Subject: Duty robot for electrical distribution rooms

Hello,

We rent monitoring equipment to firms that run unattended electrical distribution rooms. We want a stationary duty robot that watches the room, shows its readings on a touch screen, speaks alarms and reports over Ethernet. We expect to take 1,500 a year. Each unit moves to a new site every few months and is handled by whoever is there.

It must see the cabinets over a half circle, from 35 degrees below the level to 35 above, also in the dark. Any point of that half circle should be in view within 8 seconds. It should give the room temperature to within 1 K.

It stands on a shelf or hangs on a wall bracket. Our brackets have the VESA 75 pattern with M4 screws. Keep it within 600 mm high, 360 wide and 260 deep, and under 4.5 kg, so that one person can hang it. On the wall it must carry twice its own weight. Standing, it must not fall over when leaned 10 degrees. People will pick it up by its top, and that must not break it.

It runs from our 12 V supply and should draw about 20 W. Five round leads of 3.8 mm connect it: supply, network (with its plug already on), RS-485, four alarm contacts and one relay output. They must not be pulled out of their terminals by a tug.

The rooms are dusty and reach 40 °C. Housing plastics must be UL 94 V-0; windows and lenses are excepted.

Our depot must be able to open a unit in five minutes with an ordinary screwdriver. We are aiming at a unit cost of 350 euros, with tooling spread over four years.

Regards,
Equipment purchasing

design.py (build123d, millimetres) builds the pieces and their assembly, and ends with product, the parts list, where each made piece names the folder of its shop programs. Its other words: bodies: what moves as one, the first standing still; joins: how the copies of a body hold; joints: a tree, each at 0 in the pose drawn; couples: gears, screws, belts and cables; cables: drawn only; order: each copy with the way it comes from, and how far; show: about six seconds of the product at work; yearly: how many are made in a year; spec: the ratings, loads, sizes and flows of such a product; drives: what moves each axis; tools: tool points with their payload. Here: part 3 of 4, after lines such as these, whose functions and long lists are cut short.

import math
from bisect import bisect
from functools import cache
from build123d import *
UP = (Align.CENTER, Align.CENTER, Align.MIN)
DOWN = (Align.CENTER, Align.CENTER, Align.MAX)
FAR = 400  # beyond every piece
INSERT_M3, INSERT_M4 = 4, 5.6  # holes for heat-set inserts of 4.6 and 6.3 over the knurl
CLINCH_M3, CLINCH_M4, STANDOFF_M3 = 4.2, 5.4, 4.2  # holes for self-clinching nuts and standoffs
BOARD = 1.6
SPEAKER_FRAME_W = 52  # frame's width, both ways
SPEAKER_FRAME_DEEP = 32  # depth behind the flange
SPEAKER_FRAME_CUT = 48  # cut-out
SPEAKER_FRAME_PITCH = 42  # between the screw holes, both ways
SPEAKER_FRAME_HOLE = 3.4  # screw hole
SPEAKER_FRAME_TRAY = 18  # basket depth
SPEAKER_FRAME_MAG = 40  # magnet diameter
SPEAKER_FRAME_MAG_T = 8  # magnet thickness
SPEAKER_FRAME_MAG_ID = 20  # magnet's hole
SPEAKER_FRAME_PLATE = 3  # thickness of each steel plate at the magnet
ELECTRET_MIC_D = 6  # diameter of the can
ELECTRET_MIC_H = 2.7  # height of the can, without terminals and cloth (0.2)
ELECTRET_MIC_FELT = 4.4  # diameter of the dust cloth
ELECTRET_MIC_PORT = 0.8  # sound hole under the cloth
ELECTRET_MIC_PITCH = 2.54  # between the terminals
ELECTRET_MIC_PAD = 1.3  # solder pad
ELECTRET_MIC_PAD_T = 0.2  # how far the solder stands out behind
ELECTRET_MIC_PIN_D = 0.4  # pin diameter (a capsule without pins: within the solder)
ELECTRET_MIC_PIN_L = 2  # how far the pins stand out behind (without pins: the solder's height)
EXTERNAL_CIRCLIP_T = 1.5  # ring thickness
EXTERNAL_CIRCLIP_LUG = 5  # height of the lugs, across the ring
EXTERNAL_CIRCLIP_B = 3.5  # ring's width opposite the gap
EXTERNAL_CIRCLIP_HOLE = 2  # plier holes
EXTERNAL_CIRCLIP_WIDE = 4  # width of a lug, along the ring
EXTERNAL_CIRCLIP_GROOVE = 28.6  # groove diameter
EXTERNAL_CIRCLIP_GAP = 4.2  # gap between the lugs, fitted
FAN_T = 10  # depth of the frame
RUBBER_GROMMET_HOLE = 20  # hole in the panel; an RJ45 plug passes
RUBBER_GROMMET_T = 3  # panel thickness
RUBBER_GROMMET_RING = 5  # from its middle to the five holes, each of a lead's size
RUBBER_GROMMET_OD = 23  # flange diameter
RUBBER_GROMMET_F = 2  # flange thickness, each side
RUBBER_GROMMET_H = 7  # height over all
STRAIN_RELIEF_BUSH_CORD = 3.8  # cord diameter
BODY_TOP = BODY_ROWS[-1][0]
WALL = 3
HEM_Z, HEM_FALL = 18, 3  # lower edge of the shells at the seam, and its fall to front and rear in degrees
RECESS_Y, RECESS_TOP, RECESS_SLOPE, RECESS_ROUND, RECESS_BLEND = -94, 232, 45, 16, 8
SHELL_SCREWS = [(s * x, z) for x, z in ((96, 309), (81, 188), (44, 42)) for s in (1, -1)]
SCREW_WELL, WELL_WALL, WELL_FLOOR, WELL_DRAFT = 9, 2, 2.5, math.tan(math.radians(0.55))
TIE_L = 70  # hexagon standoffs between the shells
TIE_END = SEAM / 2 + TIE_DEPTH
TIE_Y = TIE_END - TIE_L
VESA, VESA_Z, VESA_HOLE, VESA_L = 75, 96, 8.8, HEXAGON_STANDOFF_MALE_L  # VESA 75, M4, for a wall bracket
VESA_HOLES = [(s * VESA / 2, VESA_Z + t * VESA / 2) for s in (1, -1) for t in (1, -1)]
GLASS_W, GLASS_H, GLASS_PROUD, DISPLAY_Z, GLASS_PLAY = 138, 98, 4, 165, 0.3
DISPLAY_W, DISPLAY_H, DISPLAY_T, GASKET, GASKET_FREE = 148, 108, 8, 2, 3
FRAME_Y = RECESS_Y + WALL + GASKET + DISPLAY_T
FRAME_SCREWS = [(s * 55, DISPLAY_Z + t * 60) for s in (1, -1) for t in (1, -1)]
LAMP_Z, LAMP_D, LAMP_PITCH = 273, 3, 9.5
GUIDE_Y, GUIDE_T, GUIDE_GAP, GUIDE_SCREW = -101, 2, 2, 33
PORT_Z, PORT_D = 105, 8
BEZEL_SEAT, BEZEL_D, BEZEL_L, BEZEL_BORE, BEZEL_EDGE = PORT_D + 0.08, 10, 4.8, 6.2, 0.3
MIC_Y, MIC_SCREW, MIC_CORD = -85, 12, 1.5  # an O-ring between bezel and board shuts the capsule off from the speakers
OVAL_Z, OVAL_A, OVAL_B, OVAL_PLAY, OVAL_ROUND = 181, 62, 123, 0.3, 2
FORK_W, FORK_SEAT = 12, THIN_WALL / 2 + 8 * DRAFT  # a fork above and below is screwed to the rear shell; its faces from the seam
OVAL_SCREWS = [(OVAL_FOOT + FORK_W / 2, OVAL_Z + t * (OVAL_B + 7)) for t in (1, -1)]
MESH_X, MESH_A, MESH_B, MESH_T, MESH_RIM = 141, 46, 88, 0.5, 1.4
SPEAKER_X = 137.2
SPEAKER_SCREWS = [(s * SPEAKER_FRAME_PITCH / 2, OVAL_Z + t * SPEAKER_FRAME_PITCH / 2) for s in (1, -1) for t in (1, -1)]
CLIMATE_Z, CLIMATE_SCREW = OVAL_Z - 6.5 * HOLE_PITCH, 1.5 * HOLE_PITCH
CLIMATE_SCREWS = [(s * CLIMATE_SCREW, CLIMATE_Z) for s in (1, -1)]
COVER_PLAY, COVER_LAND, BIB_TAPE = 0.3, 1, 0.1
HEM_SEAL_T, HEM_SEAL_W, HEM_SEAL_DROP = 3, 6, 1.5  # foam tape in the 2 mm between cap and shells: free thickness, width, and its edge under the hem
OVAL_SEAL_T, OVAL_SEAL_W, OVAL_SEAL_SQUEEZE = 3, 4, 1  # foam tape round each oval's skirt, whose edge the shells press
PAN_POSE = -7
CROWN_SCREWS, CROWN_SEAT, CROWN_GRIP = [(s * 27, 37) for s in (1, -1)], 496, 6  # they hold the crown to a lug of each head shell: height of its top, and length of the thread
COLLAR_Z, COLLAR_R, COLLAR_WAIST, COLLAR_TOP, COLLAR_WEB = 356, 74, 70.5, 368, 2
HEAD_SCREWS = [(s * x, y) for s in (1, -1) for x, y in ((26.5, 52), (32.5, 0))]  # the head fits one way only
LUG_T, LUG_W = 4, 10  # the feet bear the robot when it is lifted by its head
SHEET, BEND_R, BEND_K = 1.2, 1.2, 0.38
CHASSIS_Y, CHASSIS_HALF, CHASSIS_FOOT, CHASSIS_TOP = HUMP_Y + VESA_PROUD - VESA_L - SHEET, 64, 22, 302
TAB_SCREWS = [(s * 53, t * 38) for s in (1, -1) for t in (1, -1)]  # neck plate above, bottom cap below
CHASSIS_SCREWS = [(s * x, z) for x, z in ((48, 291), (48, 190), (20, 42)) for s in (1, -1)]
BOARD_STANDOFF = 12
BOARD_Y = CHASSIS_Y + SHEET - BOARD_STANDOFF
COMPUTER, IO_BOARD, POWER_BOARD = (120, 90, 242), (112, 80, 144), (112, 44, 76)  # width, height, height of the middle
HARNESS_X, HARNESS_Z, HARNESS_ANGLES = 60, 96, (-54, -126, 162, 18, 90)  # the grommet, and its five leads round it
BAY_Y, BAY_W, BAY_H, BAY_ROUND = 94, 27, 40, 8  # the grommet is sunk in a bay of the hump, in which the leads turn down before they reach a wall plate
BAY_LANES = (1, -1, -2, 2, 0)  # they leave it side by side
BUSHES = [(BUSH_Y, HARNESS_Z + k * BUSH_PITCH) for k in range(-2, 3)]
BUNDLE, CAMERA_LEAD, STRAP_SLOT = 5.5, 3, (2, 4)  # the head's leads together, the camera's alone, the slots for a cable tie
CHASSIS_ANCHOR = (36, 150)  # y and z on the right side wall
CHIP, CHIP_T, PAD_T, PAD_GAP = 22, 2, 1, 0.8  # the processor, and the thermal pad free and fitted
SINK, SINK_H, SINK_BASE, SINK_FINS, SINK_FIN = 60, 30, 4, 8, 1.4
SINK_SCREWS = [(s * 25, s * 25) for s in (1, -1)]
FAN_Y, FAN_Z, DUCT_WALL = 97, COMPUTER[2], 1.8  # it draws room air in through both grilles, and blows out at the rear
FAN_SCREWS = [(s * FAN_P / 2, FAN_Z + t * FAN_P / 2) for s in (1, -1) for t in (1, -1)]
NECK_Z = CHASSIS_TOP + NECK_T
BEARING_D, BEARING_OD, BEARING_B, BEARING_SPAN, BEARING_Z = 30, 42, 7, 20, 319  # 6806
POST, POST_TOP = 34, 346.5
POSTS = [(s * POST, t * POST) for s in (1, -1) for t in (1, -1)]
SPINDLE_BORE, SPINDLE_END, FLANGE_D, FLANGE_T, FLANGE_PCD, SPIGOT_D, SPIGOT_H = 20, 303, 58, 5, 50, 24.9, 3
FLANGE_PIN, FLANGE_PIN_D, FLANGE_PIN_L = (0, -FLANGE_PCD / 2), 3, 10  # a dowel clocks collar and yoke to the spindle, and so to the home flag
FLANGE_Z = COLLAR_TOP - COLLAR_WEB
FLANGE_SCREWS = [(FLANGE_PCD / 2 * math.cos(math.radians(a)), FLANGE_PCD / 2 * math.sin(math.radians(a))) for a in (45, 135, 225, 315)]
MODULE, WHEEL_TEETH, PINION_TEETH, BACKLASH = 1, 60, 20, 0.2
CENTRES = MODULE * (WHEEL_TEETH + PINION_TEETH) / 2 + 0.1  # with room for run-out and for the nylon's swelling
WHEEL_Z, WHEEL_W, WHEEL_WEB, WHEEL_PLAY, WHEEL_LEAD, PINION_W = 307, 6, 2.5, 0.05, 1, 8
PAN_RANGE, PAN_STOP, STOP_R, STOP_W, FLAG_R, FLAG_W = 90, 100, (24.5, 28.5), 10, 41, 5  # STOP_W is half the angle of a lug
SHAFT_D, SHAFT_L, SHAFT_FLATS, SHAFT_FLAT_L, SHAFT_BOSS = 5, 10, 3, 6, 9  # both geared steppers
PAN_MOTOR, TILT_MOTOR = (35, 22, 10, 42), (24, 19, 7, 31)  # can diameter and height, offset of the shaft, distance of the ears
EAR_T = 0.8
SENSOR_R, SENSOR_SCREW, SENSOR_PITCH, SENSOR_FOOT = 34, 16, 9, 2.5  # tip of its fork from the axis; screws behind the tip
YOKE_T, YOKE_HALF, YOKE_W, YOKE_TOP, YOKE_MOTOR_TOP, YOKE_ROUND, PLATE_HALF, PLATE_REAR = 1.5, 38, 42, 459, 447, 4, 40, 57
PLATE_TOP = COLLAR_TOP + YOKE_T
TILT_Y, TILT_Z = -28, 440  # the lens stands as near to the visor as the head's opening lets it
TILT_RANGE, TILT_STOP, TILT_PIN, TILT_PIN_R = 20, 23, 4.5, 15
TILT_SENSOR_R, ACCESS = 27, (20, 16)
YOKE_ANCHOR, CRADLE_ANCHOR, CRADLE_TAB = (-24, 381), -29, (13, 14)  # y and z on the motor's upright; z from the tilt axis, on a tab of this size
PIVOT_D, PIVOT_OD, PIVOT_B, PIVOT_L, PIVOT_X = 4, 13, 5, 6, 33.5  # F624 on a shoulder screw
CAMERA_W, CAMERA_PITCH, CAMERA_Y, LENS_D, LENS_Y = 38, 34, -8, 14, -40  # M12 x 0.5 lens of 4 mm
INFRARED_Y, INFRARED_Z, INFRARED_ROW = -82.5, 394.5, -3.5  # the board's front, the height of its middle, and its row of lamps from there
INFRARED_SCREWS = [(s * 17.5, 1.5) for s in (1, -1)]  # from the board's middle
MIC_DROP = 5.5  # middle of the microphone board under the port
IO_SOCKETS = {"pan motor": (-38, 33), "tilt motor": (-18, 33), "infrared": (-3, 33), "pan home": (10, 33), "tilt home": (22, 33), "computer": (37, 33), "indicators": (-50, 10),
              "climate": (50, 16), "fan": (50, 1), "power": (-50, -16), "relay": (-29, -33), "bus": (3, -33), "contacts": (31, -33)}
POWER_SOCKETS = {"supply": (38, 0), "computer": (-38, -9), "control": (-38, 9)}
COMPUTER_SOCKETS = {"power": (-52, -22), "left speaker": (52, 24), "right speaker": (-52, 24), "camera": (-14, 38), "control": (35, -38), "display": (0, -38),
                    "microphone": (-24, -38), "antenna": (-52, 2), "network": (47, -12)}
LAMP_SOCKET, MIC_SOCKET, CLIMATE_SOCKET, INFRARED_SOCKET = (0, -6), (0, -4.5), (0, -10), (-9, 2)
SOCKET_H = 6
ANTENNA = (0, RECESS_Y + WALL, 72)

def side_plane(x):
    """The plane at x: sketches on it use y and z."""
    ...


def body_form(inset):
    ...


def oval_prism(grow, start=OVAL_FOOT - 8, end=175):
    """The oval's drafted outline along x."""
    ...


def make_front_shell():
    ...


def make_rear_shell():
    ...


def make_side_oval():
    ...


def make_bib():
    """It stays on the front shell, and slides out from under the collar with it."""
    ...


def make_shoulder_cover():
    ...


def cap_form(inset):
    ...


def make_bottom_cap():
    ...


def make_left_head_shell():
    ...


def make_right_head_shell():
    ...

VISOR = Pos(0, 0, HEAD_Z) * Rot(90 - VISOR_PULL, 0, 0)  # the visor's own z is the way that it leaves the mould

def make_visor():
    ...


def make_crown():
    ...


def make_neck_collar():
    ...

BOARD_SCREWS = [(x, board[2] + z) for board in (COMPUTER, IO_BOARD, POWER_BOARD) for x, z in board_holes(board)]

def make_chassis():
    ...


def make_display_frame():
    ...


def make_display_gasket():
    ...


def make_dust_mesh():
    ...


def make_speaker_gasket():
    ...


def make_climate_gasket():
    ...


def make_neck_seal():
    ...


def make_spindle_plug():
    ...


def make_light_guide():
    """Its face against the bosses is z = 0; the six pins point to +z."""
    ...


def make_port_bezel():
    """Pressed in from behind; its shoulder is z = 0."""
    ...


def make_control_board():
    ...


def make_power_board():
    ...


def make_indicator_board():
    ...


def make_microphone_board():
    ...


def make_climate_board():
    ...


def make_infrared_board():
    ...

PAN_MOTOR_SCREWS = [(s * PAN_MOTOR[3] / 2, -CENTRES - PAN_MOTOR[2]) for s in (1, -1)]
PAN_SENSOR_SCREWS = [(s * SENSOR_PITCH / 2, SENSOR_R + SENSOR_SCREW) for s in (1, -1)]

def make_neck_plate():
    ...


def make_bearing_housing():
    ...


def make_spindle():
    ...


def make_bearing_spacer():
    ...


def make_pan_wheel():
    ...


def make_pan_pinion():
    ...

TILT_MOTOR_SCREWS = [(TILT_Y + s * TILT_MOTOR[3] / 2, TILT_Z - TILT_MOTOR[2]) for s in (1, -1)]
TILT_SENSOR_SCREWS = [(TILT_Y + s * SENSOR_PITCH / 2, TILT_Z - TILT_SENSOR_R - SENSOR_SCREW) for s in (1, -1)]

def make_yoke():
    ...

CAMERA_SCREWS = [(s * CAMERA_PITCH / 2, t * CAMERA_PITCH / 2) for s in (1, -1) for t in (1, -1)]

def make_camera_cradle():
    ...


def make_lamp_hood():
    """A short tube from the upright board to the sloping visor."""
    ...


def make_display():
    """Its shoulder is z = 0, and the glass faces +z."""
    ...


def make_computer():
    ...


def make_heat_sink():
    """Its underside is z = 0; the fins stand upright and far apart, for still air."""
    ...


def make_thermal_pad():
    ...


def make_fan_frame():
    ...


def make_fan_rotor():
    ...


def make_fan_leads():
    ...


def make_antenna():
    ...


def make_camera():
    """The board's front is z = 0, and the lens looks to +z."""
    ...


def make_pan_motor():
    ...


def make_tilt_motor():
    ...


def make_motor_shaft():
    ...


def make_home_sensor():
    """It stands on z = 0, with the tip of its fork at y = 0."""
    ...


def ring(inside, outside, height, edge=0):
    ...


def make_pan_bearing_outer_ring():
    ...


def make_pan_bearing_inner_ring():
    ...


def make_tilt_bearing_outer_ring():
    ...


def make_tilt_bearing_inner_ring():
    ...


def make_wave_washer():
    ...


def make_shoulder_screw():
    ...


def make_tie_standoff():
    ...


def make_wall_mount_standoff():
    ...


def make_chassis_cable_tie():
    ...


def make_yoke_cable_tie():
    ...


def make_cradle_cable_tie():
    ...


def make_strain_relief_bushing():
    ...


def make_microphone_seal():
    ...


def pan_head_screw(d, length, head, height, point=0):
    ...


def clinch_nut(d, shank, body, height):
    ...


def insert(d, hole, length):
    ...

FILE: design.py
def make_speaker_frame_frame():
    a, b = SPEAKER_FRAME_CUT / 2 - 1.5, min(SPEAKER_FRAME_MAG / 2 + 3, SPEAKER_FRAME_CUT / 2 - 2)
    with BuildPart() as frame:
        with BuildSketch(Plane.XZ):  # 0.8 mm sheet, pressed to a bowl
            with BuildLine():
                Polyline((0, -SPEAKER_FRAME_TRAY), (b, -SPEAKER_FRAME_TRAY), (a + 0.9, 0), (a + 0.9, 0.8), (a, 0.8), (b - 0.9, -SPEAKER_FRAME_TRAY + 0.8), (0, -SPEAKER_FRAME_TRAY + 0.8), close=True)
            make_face()
        revolve(axis=Axis.Z)
        with PolarLocations((a + b) / 2, 4):
            with Locations((0, 0, -SPEAKER_FRAME_TRAY * 0.48)):
                Box(12, SPEAKER_FRAME_CUT * 0.42, SPEAKER_FRAME_TRAY * 0.5, mode=Mode.SUBTRACT)  # windows behind the cone
        with BuildSketch():
            with BuildSketch(mode=Mode.PRIVATE) as rounds:
                Circle(SPEAKER_FRAME_W / 2)
                with GridLocations(SPEAKER_FRAME_PITCH, SPEAKER_FRAME_PITCH, 2, 2):
                    Circle(SPEAKER_FRAME_HOLE)
            make_hull(rounds.sketch.edges())
            Circle(a, mode=Mode.SUBTRACT)
            with GridLocations(SPEAKER_FRAME_PITCH, SPEAKER_FRAME_PITCH, 2, 2):
                Circle(SPEAKER_FRAME_HOLE / 2, mode=Mode.SUBTRACT)
        extrude(amount=0.8)
        with Locations((0, 0, -SPEAKER_FRAME_TRAY), (0, 0, -SPEAKER_FRAME_TRAY - SPEAKER_FRAME_PLATE - SPEAKER_FRAME_MAG_T)):
            Cylinder(SPEAKER_FRAME_MAG / 2 - 1, SPEAKER_FRAME_PLATE, align=(Align.CENTER, Align.CENTER, Align.MAX))
        with Locations((0, 0, -SPEAKER_FRAME_TRAY)):
            Cylinder(SPEAKER_FRAME_MAG_ID / 2 - 2, SPEAKER_FRAME_DEEP - SPEAKER_FRAME_TRAY, align=(Align.CENTER, Align.CENTER, Align.MAX))  # the pole
    return frame.part


def make_speaker_frame_magnet():
    with BuildPart() as magnet:
        with Locations((0, 0, -SPEAKER_FRAME_TRAY - SPEAKER_FRAME_PLATE)):
            Cylinder(SPEAKER_FRAME_MAG / 2, SPEAKER_FRAME_MAG_T, align=(Align.CENTER, Align.CENTER, Align.MAX))
            Cylinder(SPEAKER_FRAME_MAG_ID / 2, SPEAKER_FRAME_MAG_T, align=(Align.CENTER, Align.CENTER, Align.MAX), mode=Mode.SUBTRACT)
        chamfer(magnet.edges().filter_by(GeomType.CIRCLE), 0.5)
    return magnet.part


def make_speaker_frame_cone():
    a, c, low, roll = SPEAKER_FRAME_CUT / 2 - 1.5, SPEAKER_FRAME_MAG_ID / 2 - 1.4, -SPEAKER_FRAME_TRAY + 2.5, 0.08 * SPEAKER_FRAME_W
    with BuildPart() as cone:
        with BuildSketch(Plane.XZ):  # edge, half-round roll, cone and dust cap: one curve drawn twice, 0.4 mm apart
            with BuildLine():
                for z in (0.8, 1.2):
                    Line((a + 1.5, z), (a - 0.5, z))
                    ThreePointArc((a - 0.5, z), (a - 0.5 - roll / 2, z + 0.35 * roll), (a - 0.5 - roll, z))
                    Line((a - 0.5 - roll, z), (c, low + z))
                    ThreePointArc((c, low + z), (c / 2, low + z + 0.26 * c), (0, low + z + 0.35 * c))
                Line((a + 1.5, 0.8), (a + 1.5, 1.2))
                Line((0, low + 0.35 * c + 0.8), (0, low + 0.35 * c + 1.2))
            make_face()
        revolve(axis=Axis.Z)
        with BuildSketch(Plane.XY.offset(0.8)):  # the card ring that holds the edge down
            Circle(SPEAKER_FRAME_W / 2 - 0.5)
            Circle(a + 0.5, mode=Mode.SUBTRACT)
            with GridLocations(SPEAKER_FRAME_PITCH, SPEAKER_FRAME_PITCH, 2, 2):
                Circle(SPEAKER_FRAME_HOLE, mode=Mode.SUBTRACT)
        extrude(amount=1.2)
    return cone.part


def make_speaker_frame_terminals():
    inner = SPEAKER_FRAME_MAG / 2 - 0.9
    long = min(SPEAKER_FRAME_CUT / 2 - 0.8, SPEAKER_FRAME_MAG / 2 + 8) - inner  # so that the tags pass the cut-out
    with BuildPart() as terminals:
        with Locations((0, -inner, -SPEAKER_FRAME_TRAY)):
            Box(10, 2.8, 1, align=(Align.CENTER, Align.MAX, Align.MAX))  # fibre board under the bowl's floor
        with Locations((-3, -inner, -SPEAKER_FRAME_TRAY - 1), (3, -inner, -SPEAKER_FRAME_TRAY - 1)):
            Box(2.4, long, 0.5, align=(Align.CENTER, Align.MAX, Align.MAX))
    return terminals.part


def make_electret_mic_can():
    with BuildPart() as can:
        Cylinder(ELECTRET_MIC_D / 2, ELECTRET_MIC_H, align=(Align.CENTER, Align.CENTER, Align.MIN))
        fillet(can.edges().group_by(Axis.Z)[-1], 0.25)
        fillet(can.edges().group_by(Axis.Z)[0], 0.15)  # the edge is rolled over the board
        Cylinder(ELECTRET_MIC_D / 2 - 0.6, 0.2, align=(Align.CENTER, Align.CENTER, Align.MIN), mode=Mode.SUBTRACT)
        with Locations((0, 0, 0.2)):
            Cylinder(ELECTRET_MIC_D / 2 - 0.2, ELECTRET_MIC_H - 0.4, align=(Align.CENTER, Align.CENTER, Align.MIN), mode=Mode.SUBTRACT)
        with Locations((0, 0, ELECTRET_MIC_H)):
            Cylinder(ELECTRET_MIC_PORT / 2, 1, mode=Mode.SUBTRACT)
    return can.part


def make_electret_mic_cloth():
    with BuildPart() as cloth:
        with Locations((0, 0, ELECTRET_MIC_H)):
            Cylinder(ELECTRET_MIC_FELT / 2, 0.2, align=(Align.CENTER, Align.CENTER, Align.MIN))
    return cloth.part


def make_electret_mic_board():
    with BuildPart() as board:
        with Locations((0, 0, 0.2)):
            Cylinder(ELECTRET_MIC_D / 2 - 0.2, 0.4, align=(Align.CENTER, Align.CENTER, Align.MIN))
    return board.part


def make_electret_mic_terminals():
    with BuildPart() as terminals:
        with Locations((-ELECTRET_MIC_PITCH / 2, 0, 0.2), (ELECTRET_MIC_PITCH / 2, 0, 0.2)):
            Cylinder(ELECTRET_MIC_PAD / 2, ELECTRET_MIC_PAD_T + 0.2, align=(Align.CENTER, Align.CENTER, Align.MAX))
            Cylinder(ELECTRET_MIC_PIN_D / 2, ELECTRET_MIC_PIN_L + 0.2, align=(Align.CENTER, Align.CENTER, Align.MAX))
        with Locations((ELECTRET_MIC_PITCH / 2, 0, 0.2)):  # the track that joins ground to the can
            Box(ELECTRET_MIC_D / 2 - 0.6 - ELECTRET_MIC_PITCH / 2, ELECTRET_MIC_PAD / 2, 0.05, align=(Align.MIN, Align.CENTER, Align.MAX))
    return terminals.part


def make_grommet():
    with BuildPart() as grommet:
        with Locations((0, 0, RUBBER_GROMMET_F / 2), (0, 0, -RUBBER_GROMMET_T - RUBBER_GROMMET_F / 2)):
            Cylinder(RUBBER_GROMMET_OD / 2, RUBBER_GROMMET_F)
        fillet(grommet.edges(), 0.4 * RUBBER_GROMMET_F)
        with Locations((0, 0, -RUBBER_GROMMET_T / 2)):
            Cylinder(RUBBER_GROMMET_HOLE / 2, RUBBER_GROMMET_T)  # the groove that the panel sits in
        with Locations(*[Vector(RUBBER_GROMMET_RING, 0, RUBBER_GROMMET_F).rotate(Axis.Z, -angle) for angle in HARNESS_ANGLES]):
            Cylinder(STRAIN_RELIEF_BUSH_CORD / 2, RUBBER_GROMMET_H, align=DOWN, mode=Mode.SUBTRACT)
    return grommet.part


def make_hem_seal():
    """Tape, as it lies round the bottom cap along the shells' hem."""
    low, fall = HEM_Z - HEM_SEAL_DROP, FAR / 4 * math.tan(math.radians(HEM_FALL))
    edge = [(-FAR / 4, low - fall), (0, low), (FAR / 4, low - fall)]
    with BuildPart() as seal:
        with BuildSketch(Plane.YZ):
            Polygon(*edge, *[(y, z + HEM_SEAL_W) for y, z in edge[::-1]], align=None)
        extrude(amount=FAR / 2, both=True)
        add(cap_form(-HEM_SEAL_T), mode=Mode.INTERSECT)
        add(cap_form(0), mode=Mode.SUBTRACT)
    return seal.part


@cache
def make_left_oval_seal():
    """Tape, as it lies round the oval's skirt along the inside of the shells."""
    with BuildPart() as seal:
        add(oval_prism(OVAL_SEAL_T))
        add(oval_prism(0), mode=Mode.SUBTRACT)
        add(body_form(WALL - OVAL_SEAL_SQUEEZE), mode=Mode.INTERSECT)
        add(body_form(WALL - OVAL_SEAL_SQUEEZE + OVAL_SEAL_W), mode=Mode.SUBTRACT)
    return seal.part


def make_right_oval_seal():
    with BuildPart() as seal:
        add(mirror(make_left_oval_seal(), Plane.YZ, mode=Mode.PRIVATE))
    return seal.part


def make_flange_dowel():
    with BuildPart() as dowel_pin:
        Cylinder(FLANGE_PIN_D / 2, FLANGE_PIN_L, align=UP)
        chamfer(dowel_pin.edges().filter_by(GeomType.CIRCLE), 0.3)
    return dowel_pin.part


def make_external_circlip_ring():
    inner = EXTERNAL_CIRCLIP_GROOVE / 2  # it sits on the groove's floor
    across = EXTERNAL_CIRCLIP_GAP / 2 + EXTERNAL_CIRCLIP_WIDE / 2  # from the middle to a plier hole
    with BuildPart() as ring:
        with BuildSketch() as flat:
            with Locations((0, 0.2 * EXTERNAL_CIRCLIP_B)):
                Circle(inner + 0.8 * EXTERNAL_CIRCLIP_B)  # off centre: the ring thins towards its lugs
            with Locations((-across, -0.6 * inner), (across, -0.6 * inner)):
                Rectangle(EXTERNAL_CIRCLIP_WIDE, inner + EXTERNAL_CIRCLIP_LUG, align=(Align.CENTER, Align.MAX))
            Circle(inner + EXTERNAL_CIRCLIP_LUG, mode=Mode.INTERSECT)
            Circle(inner, mode=Mode.SUBTRACT)
            Rectangle(EXTERNAL_CIRCLIP_GAP, inner + 2 * EXTERNAL_CIRCLIP_LUG, align=(Align.CENTER, Align.MAX), mode=Mode.SUBTRACT)
            fillet(flat.vertices(), 0.15 * EXTERNAL_CIRCLIP_B)
            down = math.sqrt((inner + EXTERNAL_CIRCLIP_LUG - EXTERNAL_CIRCLIP_HOLE) ** 2 - across**2)
            with Locations((-across, -down), (across, -down)):
                Circle(EXTERNAL_CIRCLIP_HOLE / 2, mode=Mode.SUBTRACT)  # for the pliers
        extrude(amount=EXTERNAL_CIRCLIP_T)
    return ring.part


# ---------------------------------------------------------------- places

HEAD = Rot(0, 0, PAN_POSE)
CAMERA = HEAD * Pos(0, TILT_Y, TILT_Z)
SIDES = [Rot(0, 0, 0), Rot(0, 0, 180)]
PINION = Pos(0, -CENTRES, CHASSIS_TOP) * Rot(0, 0, (180 - PAN_POSE * WHEEL_TEETH) / PINION_TEETH)
TILT_DRIVE = CAMERA * Location(side_plane(-YOKE_HALF))
PAN_SENSOR = Pos(0, SENSOR_R, NECK_Z)
TILT_SENSOR = HEAD * Location(Plane((YOKE_HALF - YOKE_T, TILT_Y, TILT_Z - TILT_SENSOR_R), x_dir=(0, 1, 0), z_dir=(-1, 0, 0)))


def up(x, y, z):
    return Pos(x, y, z)


def down(x, y, z):
    return Pos(x, y, z) * Rot(180, 0, 0)


def forward(x, y, z):
    return Pos(x, y, z) * Rot(90, 0, 0)


def backward(x, y, z):
    return Pos(x, y, z) * Rot(-90, 0, 0)

def left(x, y, z):
    return Location(Plane((x, y, z), x_dir=(0, 1, 0), z_dir=(1, 0, 0)))


def right(x, y, z):
    return Location(Plane((x, y, z), x_dir=(0, -1, 0), z_dir=(-1, 0, 0)))


SPEAKER, CAPSULE = left(SPEAKER_X - EAR_T, 0, OVAL_Z), forward(0, MIC_Y - ELECTRET_MIC_PAD_T, PORT_Z)
FAN = forward(0, FAN_Y, FAN_Z) * Rot(0, 0, 90)
INFRARED = forward(0, INFRARED_Y + BOARD, INFRARED_Z)

if __name__ == "__main__":
    m4x8, m3x6, m3x8 = pan_head_screw(4, 8, 8, 3.1), pan_head_screw(3, 6, 5.6, 2.4), pan_head_screw(3, 8, 5.6, 2.4)
    st29x9, st29x13, st22x6 = pan_head_screw(2.9, 9.5, 5.5, 2.4, 2.3), pan_head_screw(2.9, 13, 5.5, 2.4, 2.3), pan_head_screw(2.2, 6.5, 4.2, 1.8, 1.8)
    st35x16, bushing, speaker_gasket = pan_head_screw(3.5, 16, 6.6, 2.9, 2.8), make_strain_relief_bushing(), make_speaker_gasket()
    nut_m3, nut_m4, insert_m4 = clinch_nut(3, CLINCH_M3, 6.3, 1.5), clinch_nut(4, CLINCH_M4, 7.9, 2), insert(4, INSERT_M4, 8)
    board_standoff = ring(3, STANDOFF_M3, BOARD_STANDOFF)
    mount_standoff, tie = make_wall_mount_standoff(), make_tie_standoff()
    oval, mesh, shaft, sensor = make_side_oval(), make_dust_mesh(), make_motor_shaft(), make_home_sensor()
    frame, magnet, paper, tags = make_speaker_frame_frame(), make_speaker_frame_magnet(), make_speaker_frame_cone(), make_speaker_frame_terminals()
    outer_ring, inner_ring = make_pan_bearing_outer_ring(), make_pan_bearing_inner_ring()
    bearing_seats = (BEARING_Z + BEARING_SPAN, BEARING_Z)
    assembly = Compound(children=[
        Location() * make_chassis(),  # Chassis-1
        *[up(x, y, CHASSIS_FOOT + SHEET) * nut_m4 for x, y in TAB_SCREWS],  # Foot nut
        *[down(x, y, CHASSIS_TOP - SHEET) * nut_m4 for x, y in TAB_SCREWS],  # Neck nut
        *[forward(x, CHASSIS_Y + SHEET, z) * board_standoff for x, z in BOARD_SCREWS],  # Board standoff
        *[forward(x, CHASSIS_Y, z) * nut_m4 for x, z in VESA_HOLES],  # Wall mount nut
        *[backward(x, CHASSIS_Y + SHEET, z) * mount_standoff for x, z in VESA_HOLES],  # Wall mount standoff
        forward(0, BOARD_Y, COMPUTER[2]) * make_computer(),  # Computer-1
        forward(0, BOARD_Y - BOARD - CHIP_T, COMPUTER[2]) * make_thermal_pad(),  # Thermal pad-1
        forward(0, BOARD_Y - BOARD - CHIP_T - PAD_GAP, COMPUTER[2]) * make_heat_sink(),  # Heat sink-1
        *[backward(x, BOARD_Y, COMPUTER[2] + z) * m3x6 for x, z in SINK_SCREWS],  # Heat sink screw
        forward(0, BOARD_Y, IO_BOARD[2]) * make_control_board(),  # Control board-1
        forward(0, BOARD_Y, POWER_BOARD[2]) * make_power_board(),  # Power board-1
        *[forward(x, BOARD_Y - BOARD, z) * m3x6 for x, z in BOARD_SCREWS],  # Board screw
        *[left(CHASSIS_HALF, y, z) * bushing for y, z in BUSHES],  # Strain relief bushing
        left(SHEET - CHASSIS_HALF, *CHASSIS_ANCHOR) * make_chassis_cable_tie(),  # Chassis cable tie-1
        Location() * make_bottom_cap(),  # Bottom cap-1
        Location() * make_hem_seal(),  # Hem seal-1
        *[down(x, y, CHASSIS_FOOT - WELL_FLOOR) * m4x8 for x, y in TAB_SCREWS],  # Cap screw
        Location() * make_rear_shell(),  # Rear shell-1
        *[forward(x, CHASSIS_Y + SHEET, z) * insert_m4 for x, z in CHASSIS_SCREWS],  # Rear insert
        *[forward(x, CHASSIS_Y, z) * m4x8 for x, z in CHASSIS_SCREWS],  # Chassis screw
        backward(HARNESS_X, BAY_Y, HARNESS_Z) * make_grommet(),  # Grommet-1
        FAN * make_fan_frame(),  # Fan frame-1
        FAN * make_fan_rotor(),  # Fan rotor-1
        FAN * make_fan_leads(),  # Fan leads-1
        *[forward(x, FAN_Y - FAN_T, z) * st35x16 for x, z in FAN_SCREWS],  # Fan screw
        *[side * oval for side in SIDES],  # Side oval
        Location() * make_left_oval_seal(),  # Left oval seal-1
        Location() * make_right_oval_seal(),  # Right oval seal-1
        *[forward(s * x, FORK_SEAT, z) * insert_m4 for s in (1, -1) for x, z in OVAL_SCREWS],  # Oval insert
        *[forward(s * x, -FORK_SEAT, z) * m4x8 for s in (1, -1) for x, z in OVAL_SCREWS],  # Oval screw
        *[side * right(MESH_X, 0, OVAL_Z) * mesh for side in SIDES],  # Dust mesh
        *[side * right(MESH_X - MESH_T, 0, OVAL_Z) * speaker_gasket for side in SIDES],  # Speaker gasket
        *[side * SPEAKER * frame for side in SIDES],  # Speaker frame
        *[side * SPEAKER * magnet for side in SIDES],  # Speaker magnet
        *[side * SPEAKER * paper for side in SIDES],  # Speaker cone
        *[side * SPEAKER * tags for side in SIDES],  # Speaker terminals
        *[side * right(SPEAKER_X - EAR_T, y, z) * st29x9 for side in SIDES for y, z in SPEAKER_SCREWS],  # Speaker screw
        right(MESH_X - MESH_T, 0, CLIMATE_Z) * make_climate_gasket(),  # Climate gasket-1
        left(SPEAKER_X - BOARD, 0, CLIMATE_Z) * make_climate_board(),  # Climate board-1
        *[right(SPEAKER_X - BOARD, y, z) * st29x9 for y, z in CLIMATE_SCREWS],  # Climate board screw
        Location() * make_front_shell(),  # Front shell-1
        *[backward(x, TIE_Y, z) * insert_m4 for x, z in SHELL_SCREWS],  # Front insert
        *[backward(x, TIE_Y, z) * tie for x, z in SHELL_SCREWS],  # Tie standoff
        *[backward(x, TIE_END + WELL_FLOOR, z) * m4x8 for x, z in SHELL_SCREWS],  # Shell screw
        backward(0, RECESS_Y + WALL, DISPLAY_Z) * make_display_gasket(),  # Display gasket-1
        forward(0, RECESS_Y + WALL + GASKET, DISPLAY_Z) * make_display(),  # Display-1
        backward(0, FRAME_Y, DISPLAY_Z) * make_display_frame(),  # Display frame-1
        *[backward(x, FRAME_Y + SHEET, z) * st29x9 for x, z in FRAME_SCREWS],  # Frame screw
        forward(0, GUIDE_Y, LAMP_Z) * make_light_guide(),  # Light guide-1
        forward(0, GUIDE_Y + GUIDE_T + GUIDE_GAP + BOARD, LAMP_Z) * make_indicator_board(),  # Indicator board-1
        *[backward(s * GUIDE_SCREW, GUIDE_Y + GUIDE_T + GUIDE_GAP + BOARD, LAMP_Z) * st29x13 for s in (1, -1)],  # Indicator board screw
        forward(0, RECESS_Y + WALL, PORT_Z) * make_port_bezel(),  # Port bezel-1
        forward(0, MIC_Y + BOARD, PORT_Z - MIC_DROP) * make_microphone_board(),  # Microphone board-1
        CAPSULE * make_electret_mic_can(),  # Microphone can-1
        CAPSULE * make_electret_mic_cloth(),  # Microphone cloth-1
        CAPSULE * make_electret_mic_board(),  # Microphone back-1
        CAPSULE * make_electret_mic_terminals(),  # Microphone pins-1
        forward(0, (RECESS_Y + WALL + BEZEL_L + MIC_Y) / 2, PORT_Z) * make_microphone_seal(),  # Microphone seal-1
        *[backward(s * MIC_SCREW, MIC_Y + BOARD, PORT_Z) * st22x6 for s in (1, -1)],  # Microphone board screw
        backward(*ANTENNA) * make_antenna(),  # Antenna-1
        Location() * make_bib(),  # Bib-1
        Location() * make_shoulder_cover(),  # Shoulder cover-1
        down(0, 0, BODY_TOP + COVER_PLAY) * make_neck_seal(),  # Neck seal-1
        *[up(x, y, POST_TOP + 2) * st29x9 for x, y in POSTS],  # Cover screw
        up(0, 0, CHASSIS_TOP) * make_neck_plate(),  # Neck plate-1
        *[up(x, y, NECK_Z) * nut_m3 for x, y in PAN_MOTOR_SCREWS],  # Pan motor nut
        *[down(x, y, CHASSIS_TOP) * nut_m3 for x, y in PAN_SENSOR_SCREWS],  # Pan sensor nut
        *[up(x, y, NECK_Z) * m4x8 for x, y in TAB_SCREWS],  # Neck plate screw
        Location() * make_bearing_housing(),  # Bearing housing-1
        *[down(x, y, CHASSIS_TOP) * st29x9 for x, y in POSTS],  # Housing screw
        *[up(0, 0, z) * outer_ring for z in bearing_seats],  # Pan bearing outer ring
        *[up(0, 0, z) * inner_ring for z in bearing_seats],  # Pan bearing inner ring
        up(0, 0, BEARING_Z + BEARING_B) * make_wave_washer(),  # Wave washer-1
        up(0, 0, BEARING_Z + BEARING_B) * make_bearing_spacer(),  # Bearing spacer-1
        HEAD * make_spindle(),  # Spindle-1
        HEAD * up(*FLANGE_PIN, FLANGE_Z - FLANGE_T) * make_flange_dowel(),  # Flange dowel-1
        HEAD * down(0, 0, FLANGE_Z) * make_spindle_plug(),  # Spindle plug-1
        HEAD * make_pan_wheel(),  # Pan wheel-1
        HEAD * up(0, 0, WHEEL_Z - EXTERNAL_CIRCLIP_T) * make_external_circlip_ring(),  # Circlip-1
        up(0, -CENTRES, CHASSIS_TOP) * make_pan_motor(),  # Pan motor-1
        PINION * shaft,  # Pan motor shaft-1
        PINION * up(0, 0, SHAFT_L - SHAFT_FLAT_L) * make_pan_pinion(),  # Pan pinion-1
        *[down(x, y, CHASSIS_TOP - EAR_T) * m3x6 for x, y in PAN_MOTOR_SCREWS],  # Pan motor screw with nylon patch
        PAN_SENSOR * sensor,  # Pan home sensor-1
        *[up(x, y, NECK_Z + SENSOR_FOOT) * m3x6 for x, y in PAN_SENSOR_SCREWS],  # Pan sensor screw
        HEAD * make_neck_collar(),  # Neck collar-1
        HEAD * make_yoke(),  # Yoke-1
        *[HEAD * up(x, y, PLATE_TOP) * m3x8 for x, y in FLANGE_SCREWS],  # Flange screw with nylon patch
        *[HEAD * left(YOKE_T - YOKE_HALF, y, z) * nut_m3 for y, z in TILT_MOTOR_SCREWS],  # Tilt motor nut
        *[HEAD * left(YOKE_HALF, y, z) * nut_m3 for y, z in TILT_SENSOR_SCREWS],  # Tilt sensor nut
        TILT_DRIVE * make_tilt_motor(),  # Tilt motor-1
        TILT_DRIVE * shaft,  # Tilt motor shaft-1
        *[HEAD * right(-YOKE_HALF - EAR_T, y, z) * m3x6 for y, z in TILT_MOTOR_SCREWS],  # Tilt motor screw with nylon patch
        TILT_SENSOR * sensor,  # Tilt home sensor-1
        *[HEAD * right(YOKE_HALF - YOKE_T - SENSOR_FOOT, y, z) * m3x6 for y, z in TILT_SENSOR_SCREWS],  # Tilt sensor screw
        CAMERA * left(YOKE_HALF + 1 - PIVOT_B, 0, 0) * make_tilt_bearing_outer_ring(),  # Tilt bearing outer ring-1
        CAMERA * left(YOKE_HALF + 1 - PIVOT_B, 0, 0) * make_tilt_bearing_inner_ring(),  # Tilt bearing inner ring-1
        CAMERA * left(PIVOT_X, 0, 0) * make_shoulder_screw(),  # Shoulder screw with nylon patch-1
        CAMERA * make_camera_cradle(),  # Camera cradle-1
        CAMERA * left(PIVOT_X, 0, 0) * insert(3, INSERT_M3, 5),  # Cradle insert-1
        CAMERA * forward(0, CAMERA_Y, 0) * make_camera(),  # Camera-1
        *[CAMERA * backward(x, CAMERA_Y + BOARD, z) * st22x6 for x, z in CAMERA_SCREWS],  # Camera screw
        CAMERA * backward(0, 0, CRADLE_ANCHOR) * make_cradle_cable_tie(),  # Cradle cable tie-1
        HEAD * left(YOKE_T - YOKE_HALF, *YOKE_ANCHOR) * Rot(0, 0, 90) * make_yoke_cable_tie(),  # Yoke cable tie-1
        HEAD * INFRARED * make_infrared_board(),  # Infrared board-1
        HEAD * make_lamp_hood(),  # Lamp hood-1
        *[HEAD * backward(x, INFRARED_Y + BOARD, INFRARED_Z + z) * st22x6 for x, z in INFRARED_SCREWS],  # Infrared board screw
        HEAD * make_left_head_shell(),  # Left head shell-1
        HEAD * make_right_head_shell(),  # Right head shell-1
        HEAD * VISOR * make_visor(),  # Visor-1
        *[HEAD * up(x, y, PLATE_TOP + LUG_T) * st29x13 for x, y in HEAD_SCREWS],  # Head screw
        HEAD * make_crown(),  # Crown-1
        *[HEAD * up(x, y, CROWN_SEAT + 2) * st29x9 for x, y in CROWN_SCREWS],  # Crown screw
    ])


# ---------------------------------------------------------------- product

X, Y, Z = (1, 0, 0), (0, 1, 0), (0, 0, 1)
NX, NY, NZ = (-1, 0, 0), (0, -1, 0), (0, 0, -1)


def copies(name, count, first=1):
    return [f"{name}-{k}" for k in range(first, first + count)]


def speaker(k):
    return [f"Speaker {part}-{k}" for part in ("frame", "magnet", "cone", "terminals")]


def turned(v):
    return [round(c, 4) for c in Vector(v).rotate(Axis.Z, PAN_POSE)]


def put(names, way=None, travel=30):
    names = [names] if isinstance(names, str) else names
    return {"put": names, "from": list(way), "travel": travel} if way else {"put": names}


def tied(name):
    return {"put": [name], "in_place": "tied"}


def taped(name):
    return {"put": [name], "in_place": "wound"}


def made(folder, material, finish):
    return {"folder": folder, "material": material, "finish": finish}


def bought(name, material, finish, grams, **more):
    return {"bought": name, "material": material, "finish": finish, "grams": grams, **more}


def standoff(length, grams):
    return bought(f"male-female hexagon standoff M4 x {length} + 8, 7 across flats, brass", "brass", "brass", grams,
                  threads=[{"male": True, "d": 4, "pitch": 0.7, "from": [0, 0, -1.05], "to": [0, 0, -8]}, {"male": False, "d": 4, "pitch": 0.7, "from": [0, 0, length], "to": [0, 0, length - 8]}])


def socket(board, sockets, name, height=0):
    """Where a lead meets a socket of a board on the chassis."""
    return sockets[name][0], BOARD_Y - BOARD - height, board[2] + sockets[name][1]


def control(name):
    return socket(IO_BOARD, IO_SOCKETS, name)


def power(name):
    return socket(POWER_BOARD, POWER_SOCKETS, name)


def computer(name):
    return socket(COMPUTER, COMPUTER_SOCKETS, name, 14 if name == "network" else SOCKET_H)


def base(at, way):
    return ["base", [round(c, 2) for c in at], list(way)]


def head(at, way, body="head"):
    return [body, turned(at), turned(way)]


def lead(d, colour, *points):
    return {"d": d, "finish": f"{colour} plastic", "through": list(points)}


def pair(cable, colour, first, last=None):
    """The lead as two cores side by side, the second in another colour; first and last are their spacing at its ends."""
    points, first, last = cable["through"], Vector(first), Vector(last or first)
    shifts = [(first + (last - first) * k / (len(points) - 1)) / 2 for k in range(len(points))]
    cores = [[[body, [round(c, 3) for c in Vector(at) + shift * s], way] for (body, at, way), shift in zip(points, shifts)] for s in (1, -1)]
    return [{**cable, "through": cores[0]}, lead(cable["d"], colour, *cores[1])]


def jumper(d, colour, a, b, y):
    """A lead from one socket on the chassis to another, that arches forward to y."""
    return lead(d, colour, base(a, NY), base(((a[0] + b[0]) / 2, y, (a[2] + b[2]) / 2), Vector(b[0] - a[0], 0, b[2] - a[2]).normalized()), base(b, Y))


def field_lead(colour, tail, k, *rest):
    """One of the five leads of the harness: from its loose end outside, up into the bay beside the others, through the grommet and its own bushing, to its terminal."""
    (y, z), ring = BUSHES[k], Vector(RUBBER_GROMMET_RING, 0).rotate(Axis.Z, HARNESS_ANGLES[k])
    hole, bend = Vector(HARNESS_X + ring.X, BAY_Y, HARNESS_Z + ring.Y), 16
    inside, beside = hole - Vector(0, WALL + RUBBER_GROMMET_F, 0), Vector(CHASSIS_HALF + 20, y + 15, z)
    bay = base((HARNESS_X + BAY_LANES[k] * (STRAIN_RELIEF_BUSH_CORD + 0.4), BAY_Y + RUBBER_GROMMET_F + bend, hole.Z - bend), Z)
    entry = [bay, base(hole + Vector(0, RUBBER_GROMMET_F, 0), NY), base(inside, NY), base((inside + beside) / 2, (beside - inside + Vector(0, 18, 0)).normalized())]
    return lead(STRAIN_RELIEF_BUSH_CORD, colour, *tail, *entry, base(beside, NY), base((CHASSIS_HALF + 5, y, z), NX), base((CHASSIS_HALF - 8, y, z), NX), *rest)


def neck_lead(d, colour, start, u, v, *rest):
    """A lead to the head, at u and v in the bundle. From its tie on the chassis it hangs in a loop and rises through the spindle to its tie on the yoke: 480 of it share the twist."""
    x, (y, z), side = SHEET - CHASSIS_HALF + BUNDLE / 2 + u, CHASSIS_ANCHOR, YOKE_T - YOKE_HALF + BUNDLE / 2 + u
    over = base(((start[0] + x) / 2, y - 8 + v, start[2] + 4), NX)
    loop = [base((x + 1, y + v, start[2] - 12), NZ), base((x, y + v, z + 4), NZ), base((x, y + v, z - 50), NZ), base((x / 2, y / 2 + v, z - 85), (-round(x), -y, 0)), base((u, v, z - 50), Z), base((u, v, SPINDLE_END - 4), Z)]
    yoke = [head((u, v, PLATE_TOP + 3), Z), head((u - 16, v - 3, YOKE_ANCHOR[1] + 8), (-0.9, -0.4, 0)), *(head((side, YOKE_ANCHOR[0] + s * 3, YOKE_ANCHOR[1] + v), NY) for s in (1, -1))]
    return lead(d, colour, base(start, NY), over, *loop, *yoke, *rest)


def speaker_leads(s, name):
    """From the computer to both tags of the left (+1) or right (-1) speaker."""
    return pair(lead(1.5, "red", base(computer(name), NY), base((s * 55, 14, 236), NZ), base((s * 84, 8, 150), (s, -0.2, -0.3)),
                     base((s * (SPEAKER_X - 20.3), 0, OVAL_Z - 22.5), (s * 0.5, 0, 0.85))), "black", (s * 2, 0, 0), (0, 6, 0))


WHITE, BLACK, STEEL = "#ecece8 plastic", "#15171c plastic", "galvanised steel DX51D"
PAN_STEPPER = "geared stepper motor 35BYJ46, 12 V, 0.3 A, 1:42.5, 0.08 N m, can 35 mm, shaft 5 mm"
TILT_STEPPER = "geared stepper motor 24BYJ48, 12 V, 0.12 A, 1:64, 0.034 N m, can 24 mm, shaft 5 mm"
PAN_BEARING, TILT_BEARING = "ball bearing 6806-2Z, 30 x 42 x 7, 2.9 kN", "flanged ball bearing F624-2Z, 4 x 13 x 5"
MICROPHONE, LOUDSPEAKER = "electret microphone capsule 6 x 2.7, pins, -42 dB", "full-range loudspeaker 52 x 52 x 32, 4 ohm, 5 W"
AXIAL_FAN, CABLE_TIE = "axial fan 50 x 50 x 10, 12 V, 18 m3/h", bought("cable tie 2.5 x 100, nylon, 80 N", "PA6", "black plastic", 0.1, flexible=True)
HEAT_SET_INSERT = bought("heat-set insert M4 x 8, 6.3 over the knurl, for a 5.6 hole, brass", "brass", "brass", 1.1, threads=[{"male": False, "d": 4, "pitch": 0.7, "from": [0, 0, 0], "to": [0, 0, -8]}])
HOME_SENSOR = bought("slotted optical home switch, 5 mm slot, 5 V, open collector", "PBT", "black plastic", 2)
FASTENERS = {  # a nylon patch locks the screws that turn or shake: liquid thread lock would crack the ABS beside them
    "ISO7045 M4x8": ["Cap screw", "Chassis screw", "Oval screw", "Shell screw", "Neck plate screw"],
    "ISO7045 M3x6": ["Board screw", "Heat sink screw", "Pan motor screw with nylon patch", "Pan sensor screw", "Tilt motor screw with nylon patch", "Tilt sensor screw"],
    "ISO7045 M3x8": ["Flange screw with nylon patch"],
    "TAPPING 2.9x9.5": ["Speaker screw", "Climate board screw", "Frame screw", "Cover screw", "Housing screw", "Crown screw"],
    "TAPPING 2.9x13": ["Indicator board screw", "Head screw"], "TAPPING 3.5x16": ["Fan screw"],
    "TAPPING 2.2x6.5": ["Microphone board screw", "Camera screw", "Infrared board screw"],
    "CLINCH M4": ["Foot nut", "Neck nut", "Wall mount nut"], "CLINCH M3": ["Pan motor nut", "Pan sensor nut", "Tilt motor nut", "Tilt sensor nut"],
    "STANDOFF M3x12": ["Board standoff"], "INSERT M3x5": ["Cradle insert"], "ISO2338 3x10": ["Flange dowel"],
}
LAMP_BACK = GUIDE_Y + GUIDE_T + GUIDE_GAP + BOARD
INFRARED_PLUG = Plane(INFRARED * Pos(*INFRARED_SOCKET))

product = {
    "name": "Distribution room duty robot",
    "yearly": 1500,
    "pieces": {
        "Front shell": made("front_shell", "ABS V0", WHITE),
        "Rear shell": made("rear_shell", "ABS V0", WHITE),
        "Side oval": made("side_oval", "ABS V0", BLACK),
        "Shoulder cover": made("shoulder_cover", "ABS V0", BLACK),
        "Bib": made("bib", "ABS V0", BLACK),
        "Bottom cap": made("bottom_cap", "ABS V0", BLACK),
        "Left head shell": made("left_head_shell", "ABS V0", WHITE),
        "Right head shell": made("right_head_shell", "ABS V0", WHITE),
        "Neck collar": made("neck_collar", "ABS V0", WHITE),
        "Crown": made("crown", "ABS V0", BLACK),
        "Visor": made("visor", "PC", "#170b14 plastic"),  # tinted, a window for the camera and its infrared lamp
        "Light guide": made("light_guide", "acrylic", "clear"),
        "Port bezel": made("port_bezel", "aluminium 6061-T6", "aluminium"),
        "Chassis": made("chassis", STEEL, "zinc steel"),
        "Neck plate": made("neck_plate", STEEL, "zinc steel"),
        "Display frame": made("display_frame", STEEL, "zinc steel"),
        "Yoke": made("yoke", "aluminium 5052-H32", "aluminium"),
        "Bearing housing": made("bearing_housing", "PA6-GF30", "dark grey plastic"),
        "Spindle": made("spindle", "aluminium 6061-T6", "aluminium"),
        "Bearing spacer": made("bearing_spacer", "aluminium 6061-T6", "aluminium"),
        "Pan wheel": made("pan_wheel", "acetal (POM)", "white plastic"),
        "Pan pinion": made("pan_pinion", "PA6", "#e6dfc8 plastic"),
        "Camera cradle": made("camera_cradle", "ABS", BLACK),
        "Lamp hood": made("lamp_hood", "ABS V0", BLACK),
        "Display gasket": made("display_gasket", "foam", "black foam"),
        "Speaker gasket": made("speaker_gasket", "foam", "black foam"),
        "Climate gasket": made("climate_gasket", "foam", "black foam"),
        "Spindle plug": made("spindle_plug", "foam", "black foam"),
        "Neck seal": made("neck_seal", "felt", "black felt"),
        "Dust mesh": made("dust_mesh", "fabric", "black fabric"),
        **{name: made(name.lower().replace(" ", "_"), "FR4", "green") for name in ("Control board", "Power board", "Indicator board", "Microphone board", "Climate board", "Infrared board")},
        "Display": bought("touch display module 6.5 inch, glass 138 x 98, 5 V 2.5 W", "glass", "#0a0e14 plastic", 210),
        "Computer": bought("single-board computer 120 x 90 with Ethernet, radio and audio amplifier, 5 V 8 W", "FR4", "#1c4f8a plastic", 85),
        "Heat sink": bought("finned heat sink 60 x 60 x 30, two feet M3, 4.5 K/W in still air", "aluminium", "black anodised aluminium", 86,
                            threads=[{"male": False, "d": 3, "pitch": 0.5, "from": [x, y, -CHIP_T - PAD_GAP], "to": [x, y, SINK_BASE]} for x, y in SINK_SCREWS]),
        "Thermal pad": bought("thermal pad 22 x 22 x 1, 3 W/mK", "silicone", "grey rubber", 1.4),
        "Fan frame": bought(AXIAL_FAN, "pbt, glass-filled", "black plastic", 13.9),
        "Fan rotor": bought(AXIAL_FAN, "pbt, glass-filled, on a steel ring magnet", "dark grey plastic", 9.6),
        "Fan leads": bought(AXIAL_FAN, "copper wire in pvc", "red plastic", 0.17),
        "Antenna": bought("self-adhesive film antenna 2.4 GHz, 42 x 14", "polyimide", "black plastic", 1),
        "Camera": bought("USB camera module 38 x 38 with M12 lens 4 mm, 62 x 48 degrees, 5 V 1 W", "FR4", "black plastic", 25),
        "Microphone can": bought(MICROPHONE, "aluminium", "aluminium", 0.16),
        "Microphone cloth": bought(MICROPHONE, "polyester cloth", "black", 0.001),
        "Microphone back": bought(MICROPHONE, "glass epoxy board", "green", 0.09),
        "Microphone pins": bought(MICROPHONE, "tinned copper", "tin", 0.008),
        "Speaker frame": bought(LOUDSPEAKER, "zinc steel", "zinc steel", 67),
        "Speaker magnet": bought(LOUDSPEAKER, "hard ferrite", "black ferrite", 37),
        "Speaker cone": bought(LOUDSPEAKER, "paper", "black paper", 1.4, flexible=True),
        "Speaker terminals": bought(LOUDSPEAKER, "tinned brass on fibre board", "tin", 0.4),
        "Pan motor": bought(PAN_STEPPER, "zinc steel", "zinc steel", 75),
        "Pan motor shaft": bought(PAN_STEPPER, "brass", "brass", 2),
        "Tilt motor": bought(TILT_STEPPER, "zinc steel", "zinc steel", 32),
        "Tilt motor shaft": bought(TILT_STEPPER, "brass", "brass", 2),
        "Pan home sensor": HOME_SENSOR,
        "Tilt home sensor": HOME_SENSOR,
        "Pan bearing outer ring": bought(PAN_BEARING, "bearing steel", "ground steel", 15),
        "Pan bearing inner ring": bought(PAN_BEARING, "bearing steel", "ground steel", 10),
        "Tilt bearing outer ring": bought(TILT_BEARING, "bearing steel", "ground steel", 2.6),
        "Tilt bearing inner ring": bought(TILT_BEARING, "bearing steel", "ground steel", 0.9),
        "Wave washer": bought("wave spring washer for bearing 6004, 41.6 x 35 x 0.5, 75 N", "spring steel", "bright steel", 1.6, flexible=True),
        "Circlip": bought("shaft circlip DIN 471 30 x 1.5, groove 28.6 x 1.6", "spring steel", "blackened spring steel", 3.158),
        "Shoulder screw with nylon patch": bought("shoulder screw 4 x 6, M3, 12.9", "alloy steel 12.9", "blackened steel", 1.7,
                                                  threads=[{"male": True, "d": 3, "pitch": 0.5, "from": [0, 0, -1.5], "to": [0, 0, -7]}]),
        "Tie standoff": standoff(TIE_L, 24.5),
        "Wall mount standoff": standoff(VESA_L, 16.1),
        "Grommet": bought("slit multi-cable rubber grommet for a 20 mm hole, 5 x 3.8, 3 mm panel", "rubber", "black rubber", 2.6, flexible=True),
        "Hem seal": bought("self-adhesive closed-cell foam tape 6 x 3, EPDM, 640 long", "foam", "black foam", 1.5),
        **{f"{side} oval seal": bought("self-adhesive closed-cell foam tape 4 x 3, EPDM, 620 long", "foam", "black foam", 1) for side in ("Left", "Right")},
        "Strain relief bushing": bought("strain relief bushing, hole 8 x 7.3, round cord 3.8", "PA6", "black plastic", 0.54),
        "Microphone seal": {"bought": "ORING 6x1.5"},
        **{f"{place} cable tie": CABLE_TIE for place in ("Chassis", "Yoke", "Cradle")},
        **{f"{place} insert": HEAT_SET_INSERT for place in ("Rear", "Oval", "Front")},
        **{name: {"bought": size} for size, names in FASTENERS.items() for name in names},
    },
    "bodies": {
        "base": ["Chassis-1"],
        "pinion": ["Pan pinion-1", "Pan motor shaft-1"],
        "fan": ["Fan rotor-1"],
        "head": ["Spindle-1", "Flange dowel-1", "Spindle plug-1", "Bearing spacer-1", "Pan wheel-1", "Circlip-1", *copies("Pan bearing inner ring", 2), "Neck collar-1", "Yoke-1", *copies("Flange screw with nylon patch", 4),
                 *copies("Tilt motor nut", 2), *copies("Tilt sensor nut", 2), "Tilt motor-1", *copies("Tilt motor screw with nylon patch", 2), "Tilt home sensor-1", *copies("Tilt sensor screw", 2),
                 "Tilt bearing outer ring-1", "Yoke cable tie-1", "Left head shell-1", "Right head shell-1", "Visor-1", "Infrared board-1", "Lamp hood-1", *copies("Infrared board screw", 2),
                 "Crown-1", *copies("Crown screw", 2), *copies("Head screw", 4)],
        "camera": ["Camera cradle-1", "Tilt motor shaft-1", "Tilt bearing inner ring-1", "Shoulder screw with nylon patch-1", "Cradle insert-1", "Camera-1", *copies("Camera screw", 4),
                   "Cradle cable tie-1"],
    },
    "joins": [
        *[[name, "Chassis-1", "press"] for name in copies("Foot nut", 4) + copies("Neck nut", 4) + copies("Board standoff", 12) + copies("Wall mount nut", 4)],
        *[[name, "Neck plate-1", "press"] for name in copies("Pan motor nut", 2) + copies("Pan sensor nut", 2)],
        *[[name, "Yoke-1", "press"] for name in copies("Tilt motor nut", 2) + copies("Tilt sensor nut", 2) + ["Tilt bearing outer ring-1"]],
        *[[name, "Rear shell-1", "press"] for name in copies("Rear insert", 6) + copies("Oval insert", 4)],  # all knurled inserts are melted in with a hot tip
        *[[name, "Front shell-1", "press"] for name in copies("Front insert", 6) + ["Port bezel-1"]],
        *[[name, "Spindle-1", "press"] for name in copies("Pan bearing inner ring", 2) + ["Flange dowel-1", "Spindle plug-1"]],
        ["Pan bearing outer ring-1", "Bearing housing-1", "press"], ["Pan pinion-1", "Pan motor shaft-1", "press"],
        ["Camera cradle-1", "Tilt motor shaft-1", "press"], ["Cradle insert-1", "Camera cradle-1", "press"],
        ["Circlip-1", "Spindle-1", "snap"], ["Grommet-1", "Rear shell-1", "snap"], *[[name, "Chassis-1", "snap"] for name in copies("Strain relief bushing", 5)],
        ["Chassis cable tie-1", "Chassis-1", "tie"], ["Yoke cable tie-1", "Yoke-1", "tie"], ["Cradle cable tie-1", "Camera cradle-1", "tie"],
        ["Crown-1", "Left head shell-1", "snap"], ["Crown-1", "Right head shell-1", "snap"],  # once its two screws are out, its ramps let go at about 40 N, to uncover the head screws
        ["Left head shell-1", "Right head shell-1", "glue"], ["Visor-1", "Left head shell-1", "glue"], ["Visor-1", "Right head shell-1", "glue"],
        ["Dust mesh-1", "Side oval-1", "glue"], ["Dust mesh-2", "Side oval-2", "glue"], ["Display gasket-1", "Front shell-1", "glue"],
        ["Speaker gasket-1", "Dust mesh-1", "glue"], ["Speaker gasket-2", "Dust mesh-2", "glue"], ["Climate gasket-1", "Dust mesh-1", "glue"],
        ["Hem seal-1", "Bottom cap-1", "glue"], ["Left oval seal-1", "Side oval-1", "glue"], ["Right oval seal-1", "Side oval-2", "glue"], ["Neck seal-1", "Shoulder cover-1", "glue"],
        ["Thermal pad-1", "Heat sink-1", "glue"], ["Antenna-1", "Front shell-1", "glue"], ["Bib-1", "Front shell-1", "glue"],  # these, gaskets, meshes and seals are self-adhesive
        ["Lamp hood-1", "Visor-1", "glue"],  # a bead of black silicone, which no light passes
        ["Microphone pins-1", "Microphone board-1", "solder"],
        ["Microphone can-1", "Microphone back-1", "crimp"], ["Microphone cloth-1", "Microphone can-1", "glue"], ["Microphone pins-1", "Microphone back-1", "solder"],
    ],
    "joints": [
        {"name": "pan", "type": "hinge", "on": "base", "moves": "head", "at": [0, 0, COLLAR_Z], "axis": Z, "range": [-PAN_RANGE - PAN_POSE, PAN_RANGE - PAN_POSE]},
        {"name": "tilt", "type": "hinge", "on": "head", "moves": "camera", "at": turned((0, TILT_Y, TILT_Z)), "axis": turned(NX), "range": [-TILT_RANGE, TILT_RANGE]},
        {"name": "pan motor", "type": "hinge", "on": "base", "moves": "pinion", "at": [0, -CENTRES, WHEEL_Z], "axis": Z},
        {"name": "fan", "type": "hinge", "on": "base", "moves": "fan", "at": [0, FAN_Y, FAN_Z], "axis": Y},
    ],
    "couples": [{"follows": "pan motor", "drive": "pan", "ratio": -WHEEL_TEETH / PINION_TEETH, "between": ["Pan pinion-1", "Pan wheel-1"]}],
    "drives": [  # torques at 100 half steps a second; the top speeds take 510 and 230, where a stepper gives less
        {"joint": "pan", "by": ["Pan motor-1", "Pan motor shaft-1"], "rated": 0.2, "peak": 0.22, "speed": 30},
        {"joint": "tilt", "by": ["Tilt motor-1", "Tilt motor shaft-1"], "rated": 0.03, "peak": 0.034, "speed": 20},
    ],
    "tools": [{"on": "Camera-1", "at": turned((0, TILT_Y + LENS_Y, TILT_Z)), "payload_kg": 0}],  # the camera is the whole load

    # Rails: 12 V 3 A from an outside supply, by the supply lead to the power board (fuse 2.5 A, surge suppressor, diode).
    #   12 V, 0.7 A, resettable fuse 1.1 A: power board to control board, for both steppers, the relay, the fan and the infrared lamp.
    #   5 V, 3 A: the power board's converter, to the computer, with display, camera and speakers (held to 1.5 W each).
    #   5 V and 3.3 V, 0.1 A: the control board's regulators, for the home switches, its controller, the indicators and the climate sensor.
    #   5 V, 0.2 A, isolated for 1 kV: the control board's module U9, for the RS-485 port and the contacts; R19, 1 megohm and rated for 3 kV and 2 W, drains its static.
    # Pan motor, 0.3 A: fuse F1, switches Q1 to Q4, socket J2. Tilt motor, 0.12 A: F2, Q6 to Q9, J3, through the spindle. Fan, 0.1 A, always on: F4, J13.
    # Home switches: inputs on J5 and, through the spindle, J6. Infrared lamp, held to 0.05 A on its own board: F3, Q10, J4, through the spindle. Camera: USB to the computer, through the spindle.
    # Indicators: J8. Climate sensor: I2C on J9. Relay (Q5, contact 24 V 1 A) J10, RS-485 J11, four contacts J12: the harness. Computer: serial line on J7.
    # No two sockets of a board take the same plug. There is no brake or stop button: the controller's watchdog releases both motors and the relay.
    "cables": [
        field_lead("black", [base((HARNESS_X + 6, 131, 24), (0, -0.1, 1)), base((HARNESS_X + 5, 122, 52), (0, -0.6, 1))], 0, base(power("supply"), Y)),
        field_lead("red", [base((34, 148, 30), (0.2, -0.5, -0.8)), base((44, 124, 28), (0.3, -0.5, 0.8))], 1, base((0, 26, 96), (-1, 0, 0.3)), base(control("relay"), Y)),
        field_lead("white", [base((42, 143, 48), (0.1, -0.7, 0.7)), base((48, 122, 61), (0.2, -0.8, 0.6))], 2, base((22, 30, 102), (-1, 0, 0.3)), base(control("bus"), Y)),
        field_lead("white", [base((112, 134, 46), (-0.3, 0, 1)), base((96, 131, 59), (-1, -0.3, 0.1))], 3, base(control("contacts"), Y)),
        field_lead("grey", [base((HARNESS_X - 2, 133, 42), (0, -0.2, 1)), base((HARNESS_X, 123, 63), (0, -0.7, 0.7))], 4,
                   base((38, 24, 140), Z), base((46, 22, 210), Z), base(computer("network"), Y)),
        *pair(jumper(1.8, "red", power("control"), control("power"), 36), "black", (2, 0, 0)),
        *pair(jumper(1.8, "red", power("computer"), computer("power"), 8), "black", (2, 0, 0)),
        jumper(2, "grey", control("computer"), computer("control"), 40),
        lead(2.5, "blue", base(control("pan motor"), NY), base((-34, 0, 200), (0.1, -0.9, 0.45)), base((-6, -84, 262), Z), base((0, -CENTRES - PAN_MOTOR[2] - PAN_MOTOR[0] / 2 - 3, CHASSIS_TOP - 12), Y)),
        lead(2, "grey", base(control("pan home"), NY), base((42, 14, 200), (0.6, -0.3, 0.7)), base((70, 12, 236), (0.4, 0.1, 0.9)), base((74, 24, 304), Z), base((46, 48, 326), (-0.9, 0.4, 0)),
             base((12, SENSOR_R + 10, 329), NX), base((0, SENSOR_R + 10, NECK_Z + 13), NZ)),
        # the leads to the head are fine-stranded, and rated for torsion
        neck_lead(2.5, "blue", control("tilt motor"), -1.1, -1, head((-33, -47, 383), NY), head((-42, -56, 387), NX), head((-53, -42, 396), (-0.1, 0.8, 0.6)),
                  head((-YOKE_HALF - 15, TILT_Y, TILT_Z - TILT_MOTOR[2] - TILT_MOTOR[0] / 2 - 3), Z)),
        neck_lead(2, "grey", control("tilt home"), 1.3, -1.1, head((-16, -42, 376), X), head((10, -38, 392), (0.4, 0.5, 0.8)), head((YOKE_HALF - YOKE_T - 13, TILT_Y, TILT_Z - TILT_SENSOR_R - 10), X)),
        # the lamp's lead lies in a loop, so that the head's shell comes 110 up before it is unplugged
        *pair(neck_lead(1.1, "red", control("infrared"), 1.6, 0.7, head((-22, -56, 378), (0.8, -0.6, 0)), head((22, -60, 377), X), head((38, -58, 386), Z), head((14, -62, 396), NX),
                        head(INFRARED_PLUG.origin, INFRARED_PLUG.z_dir)), "black", (0.7, 0.7, 0.7), turned((1.25, 0, 0))),
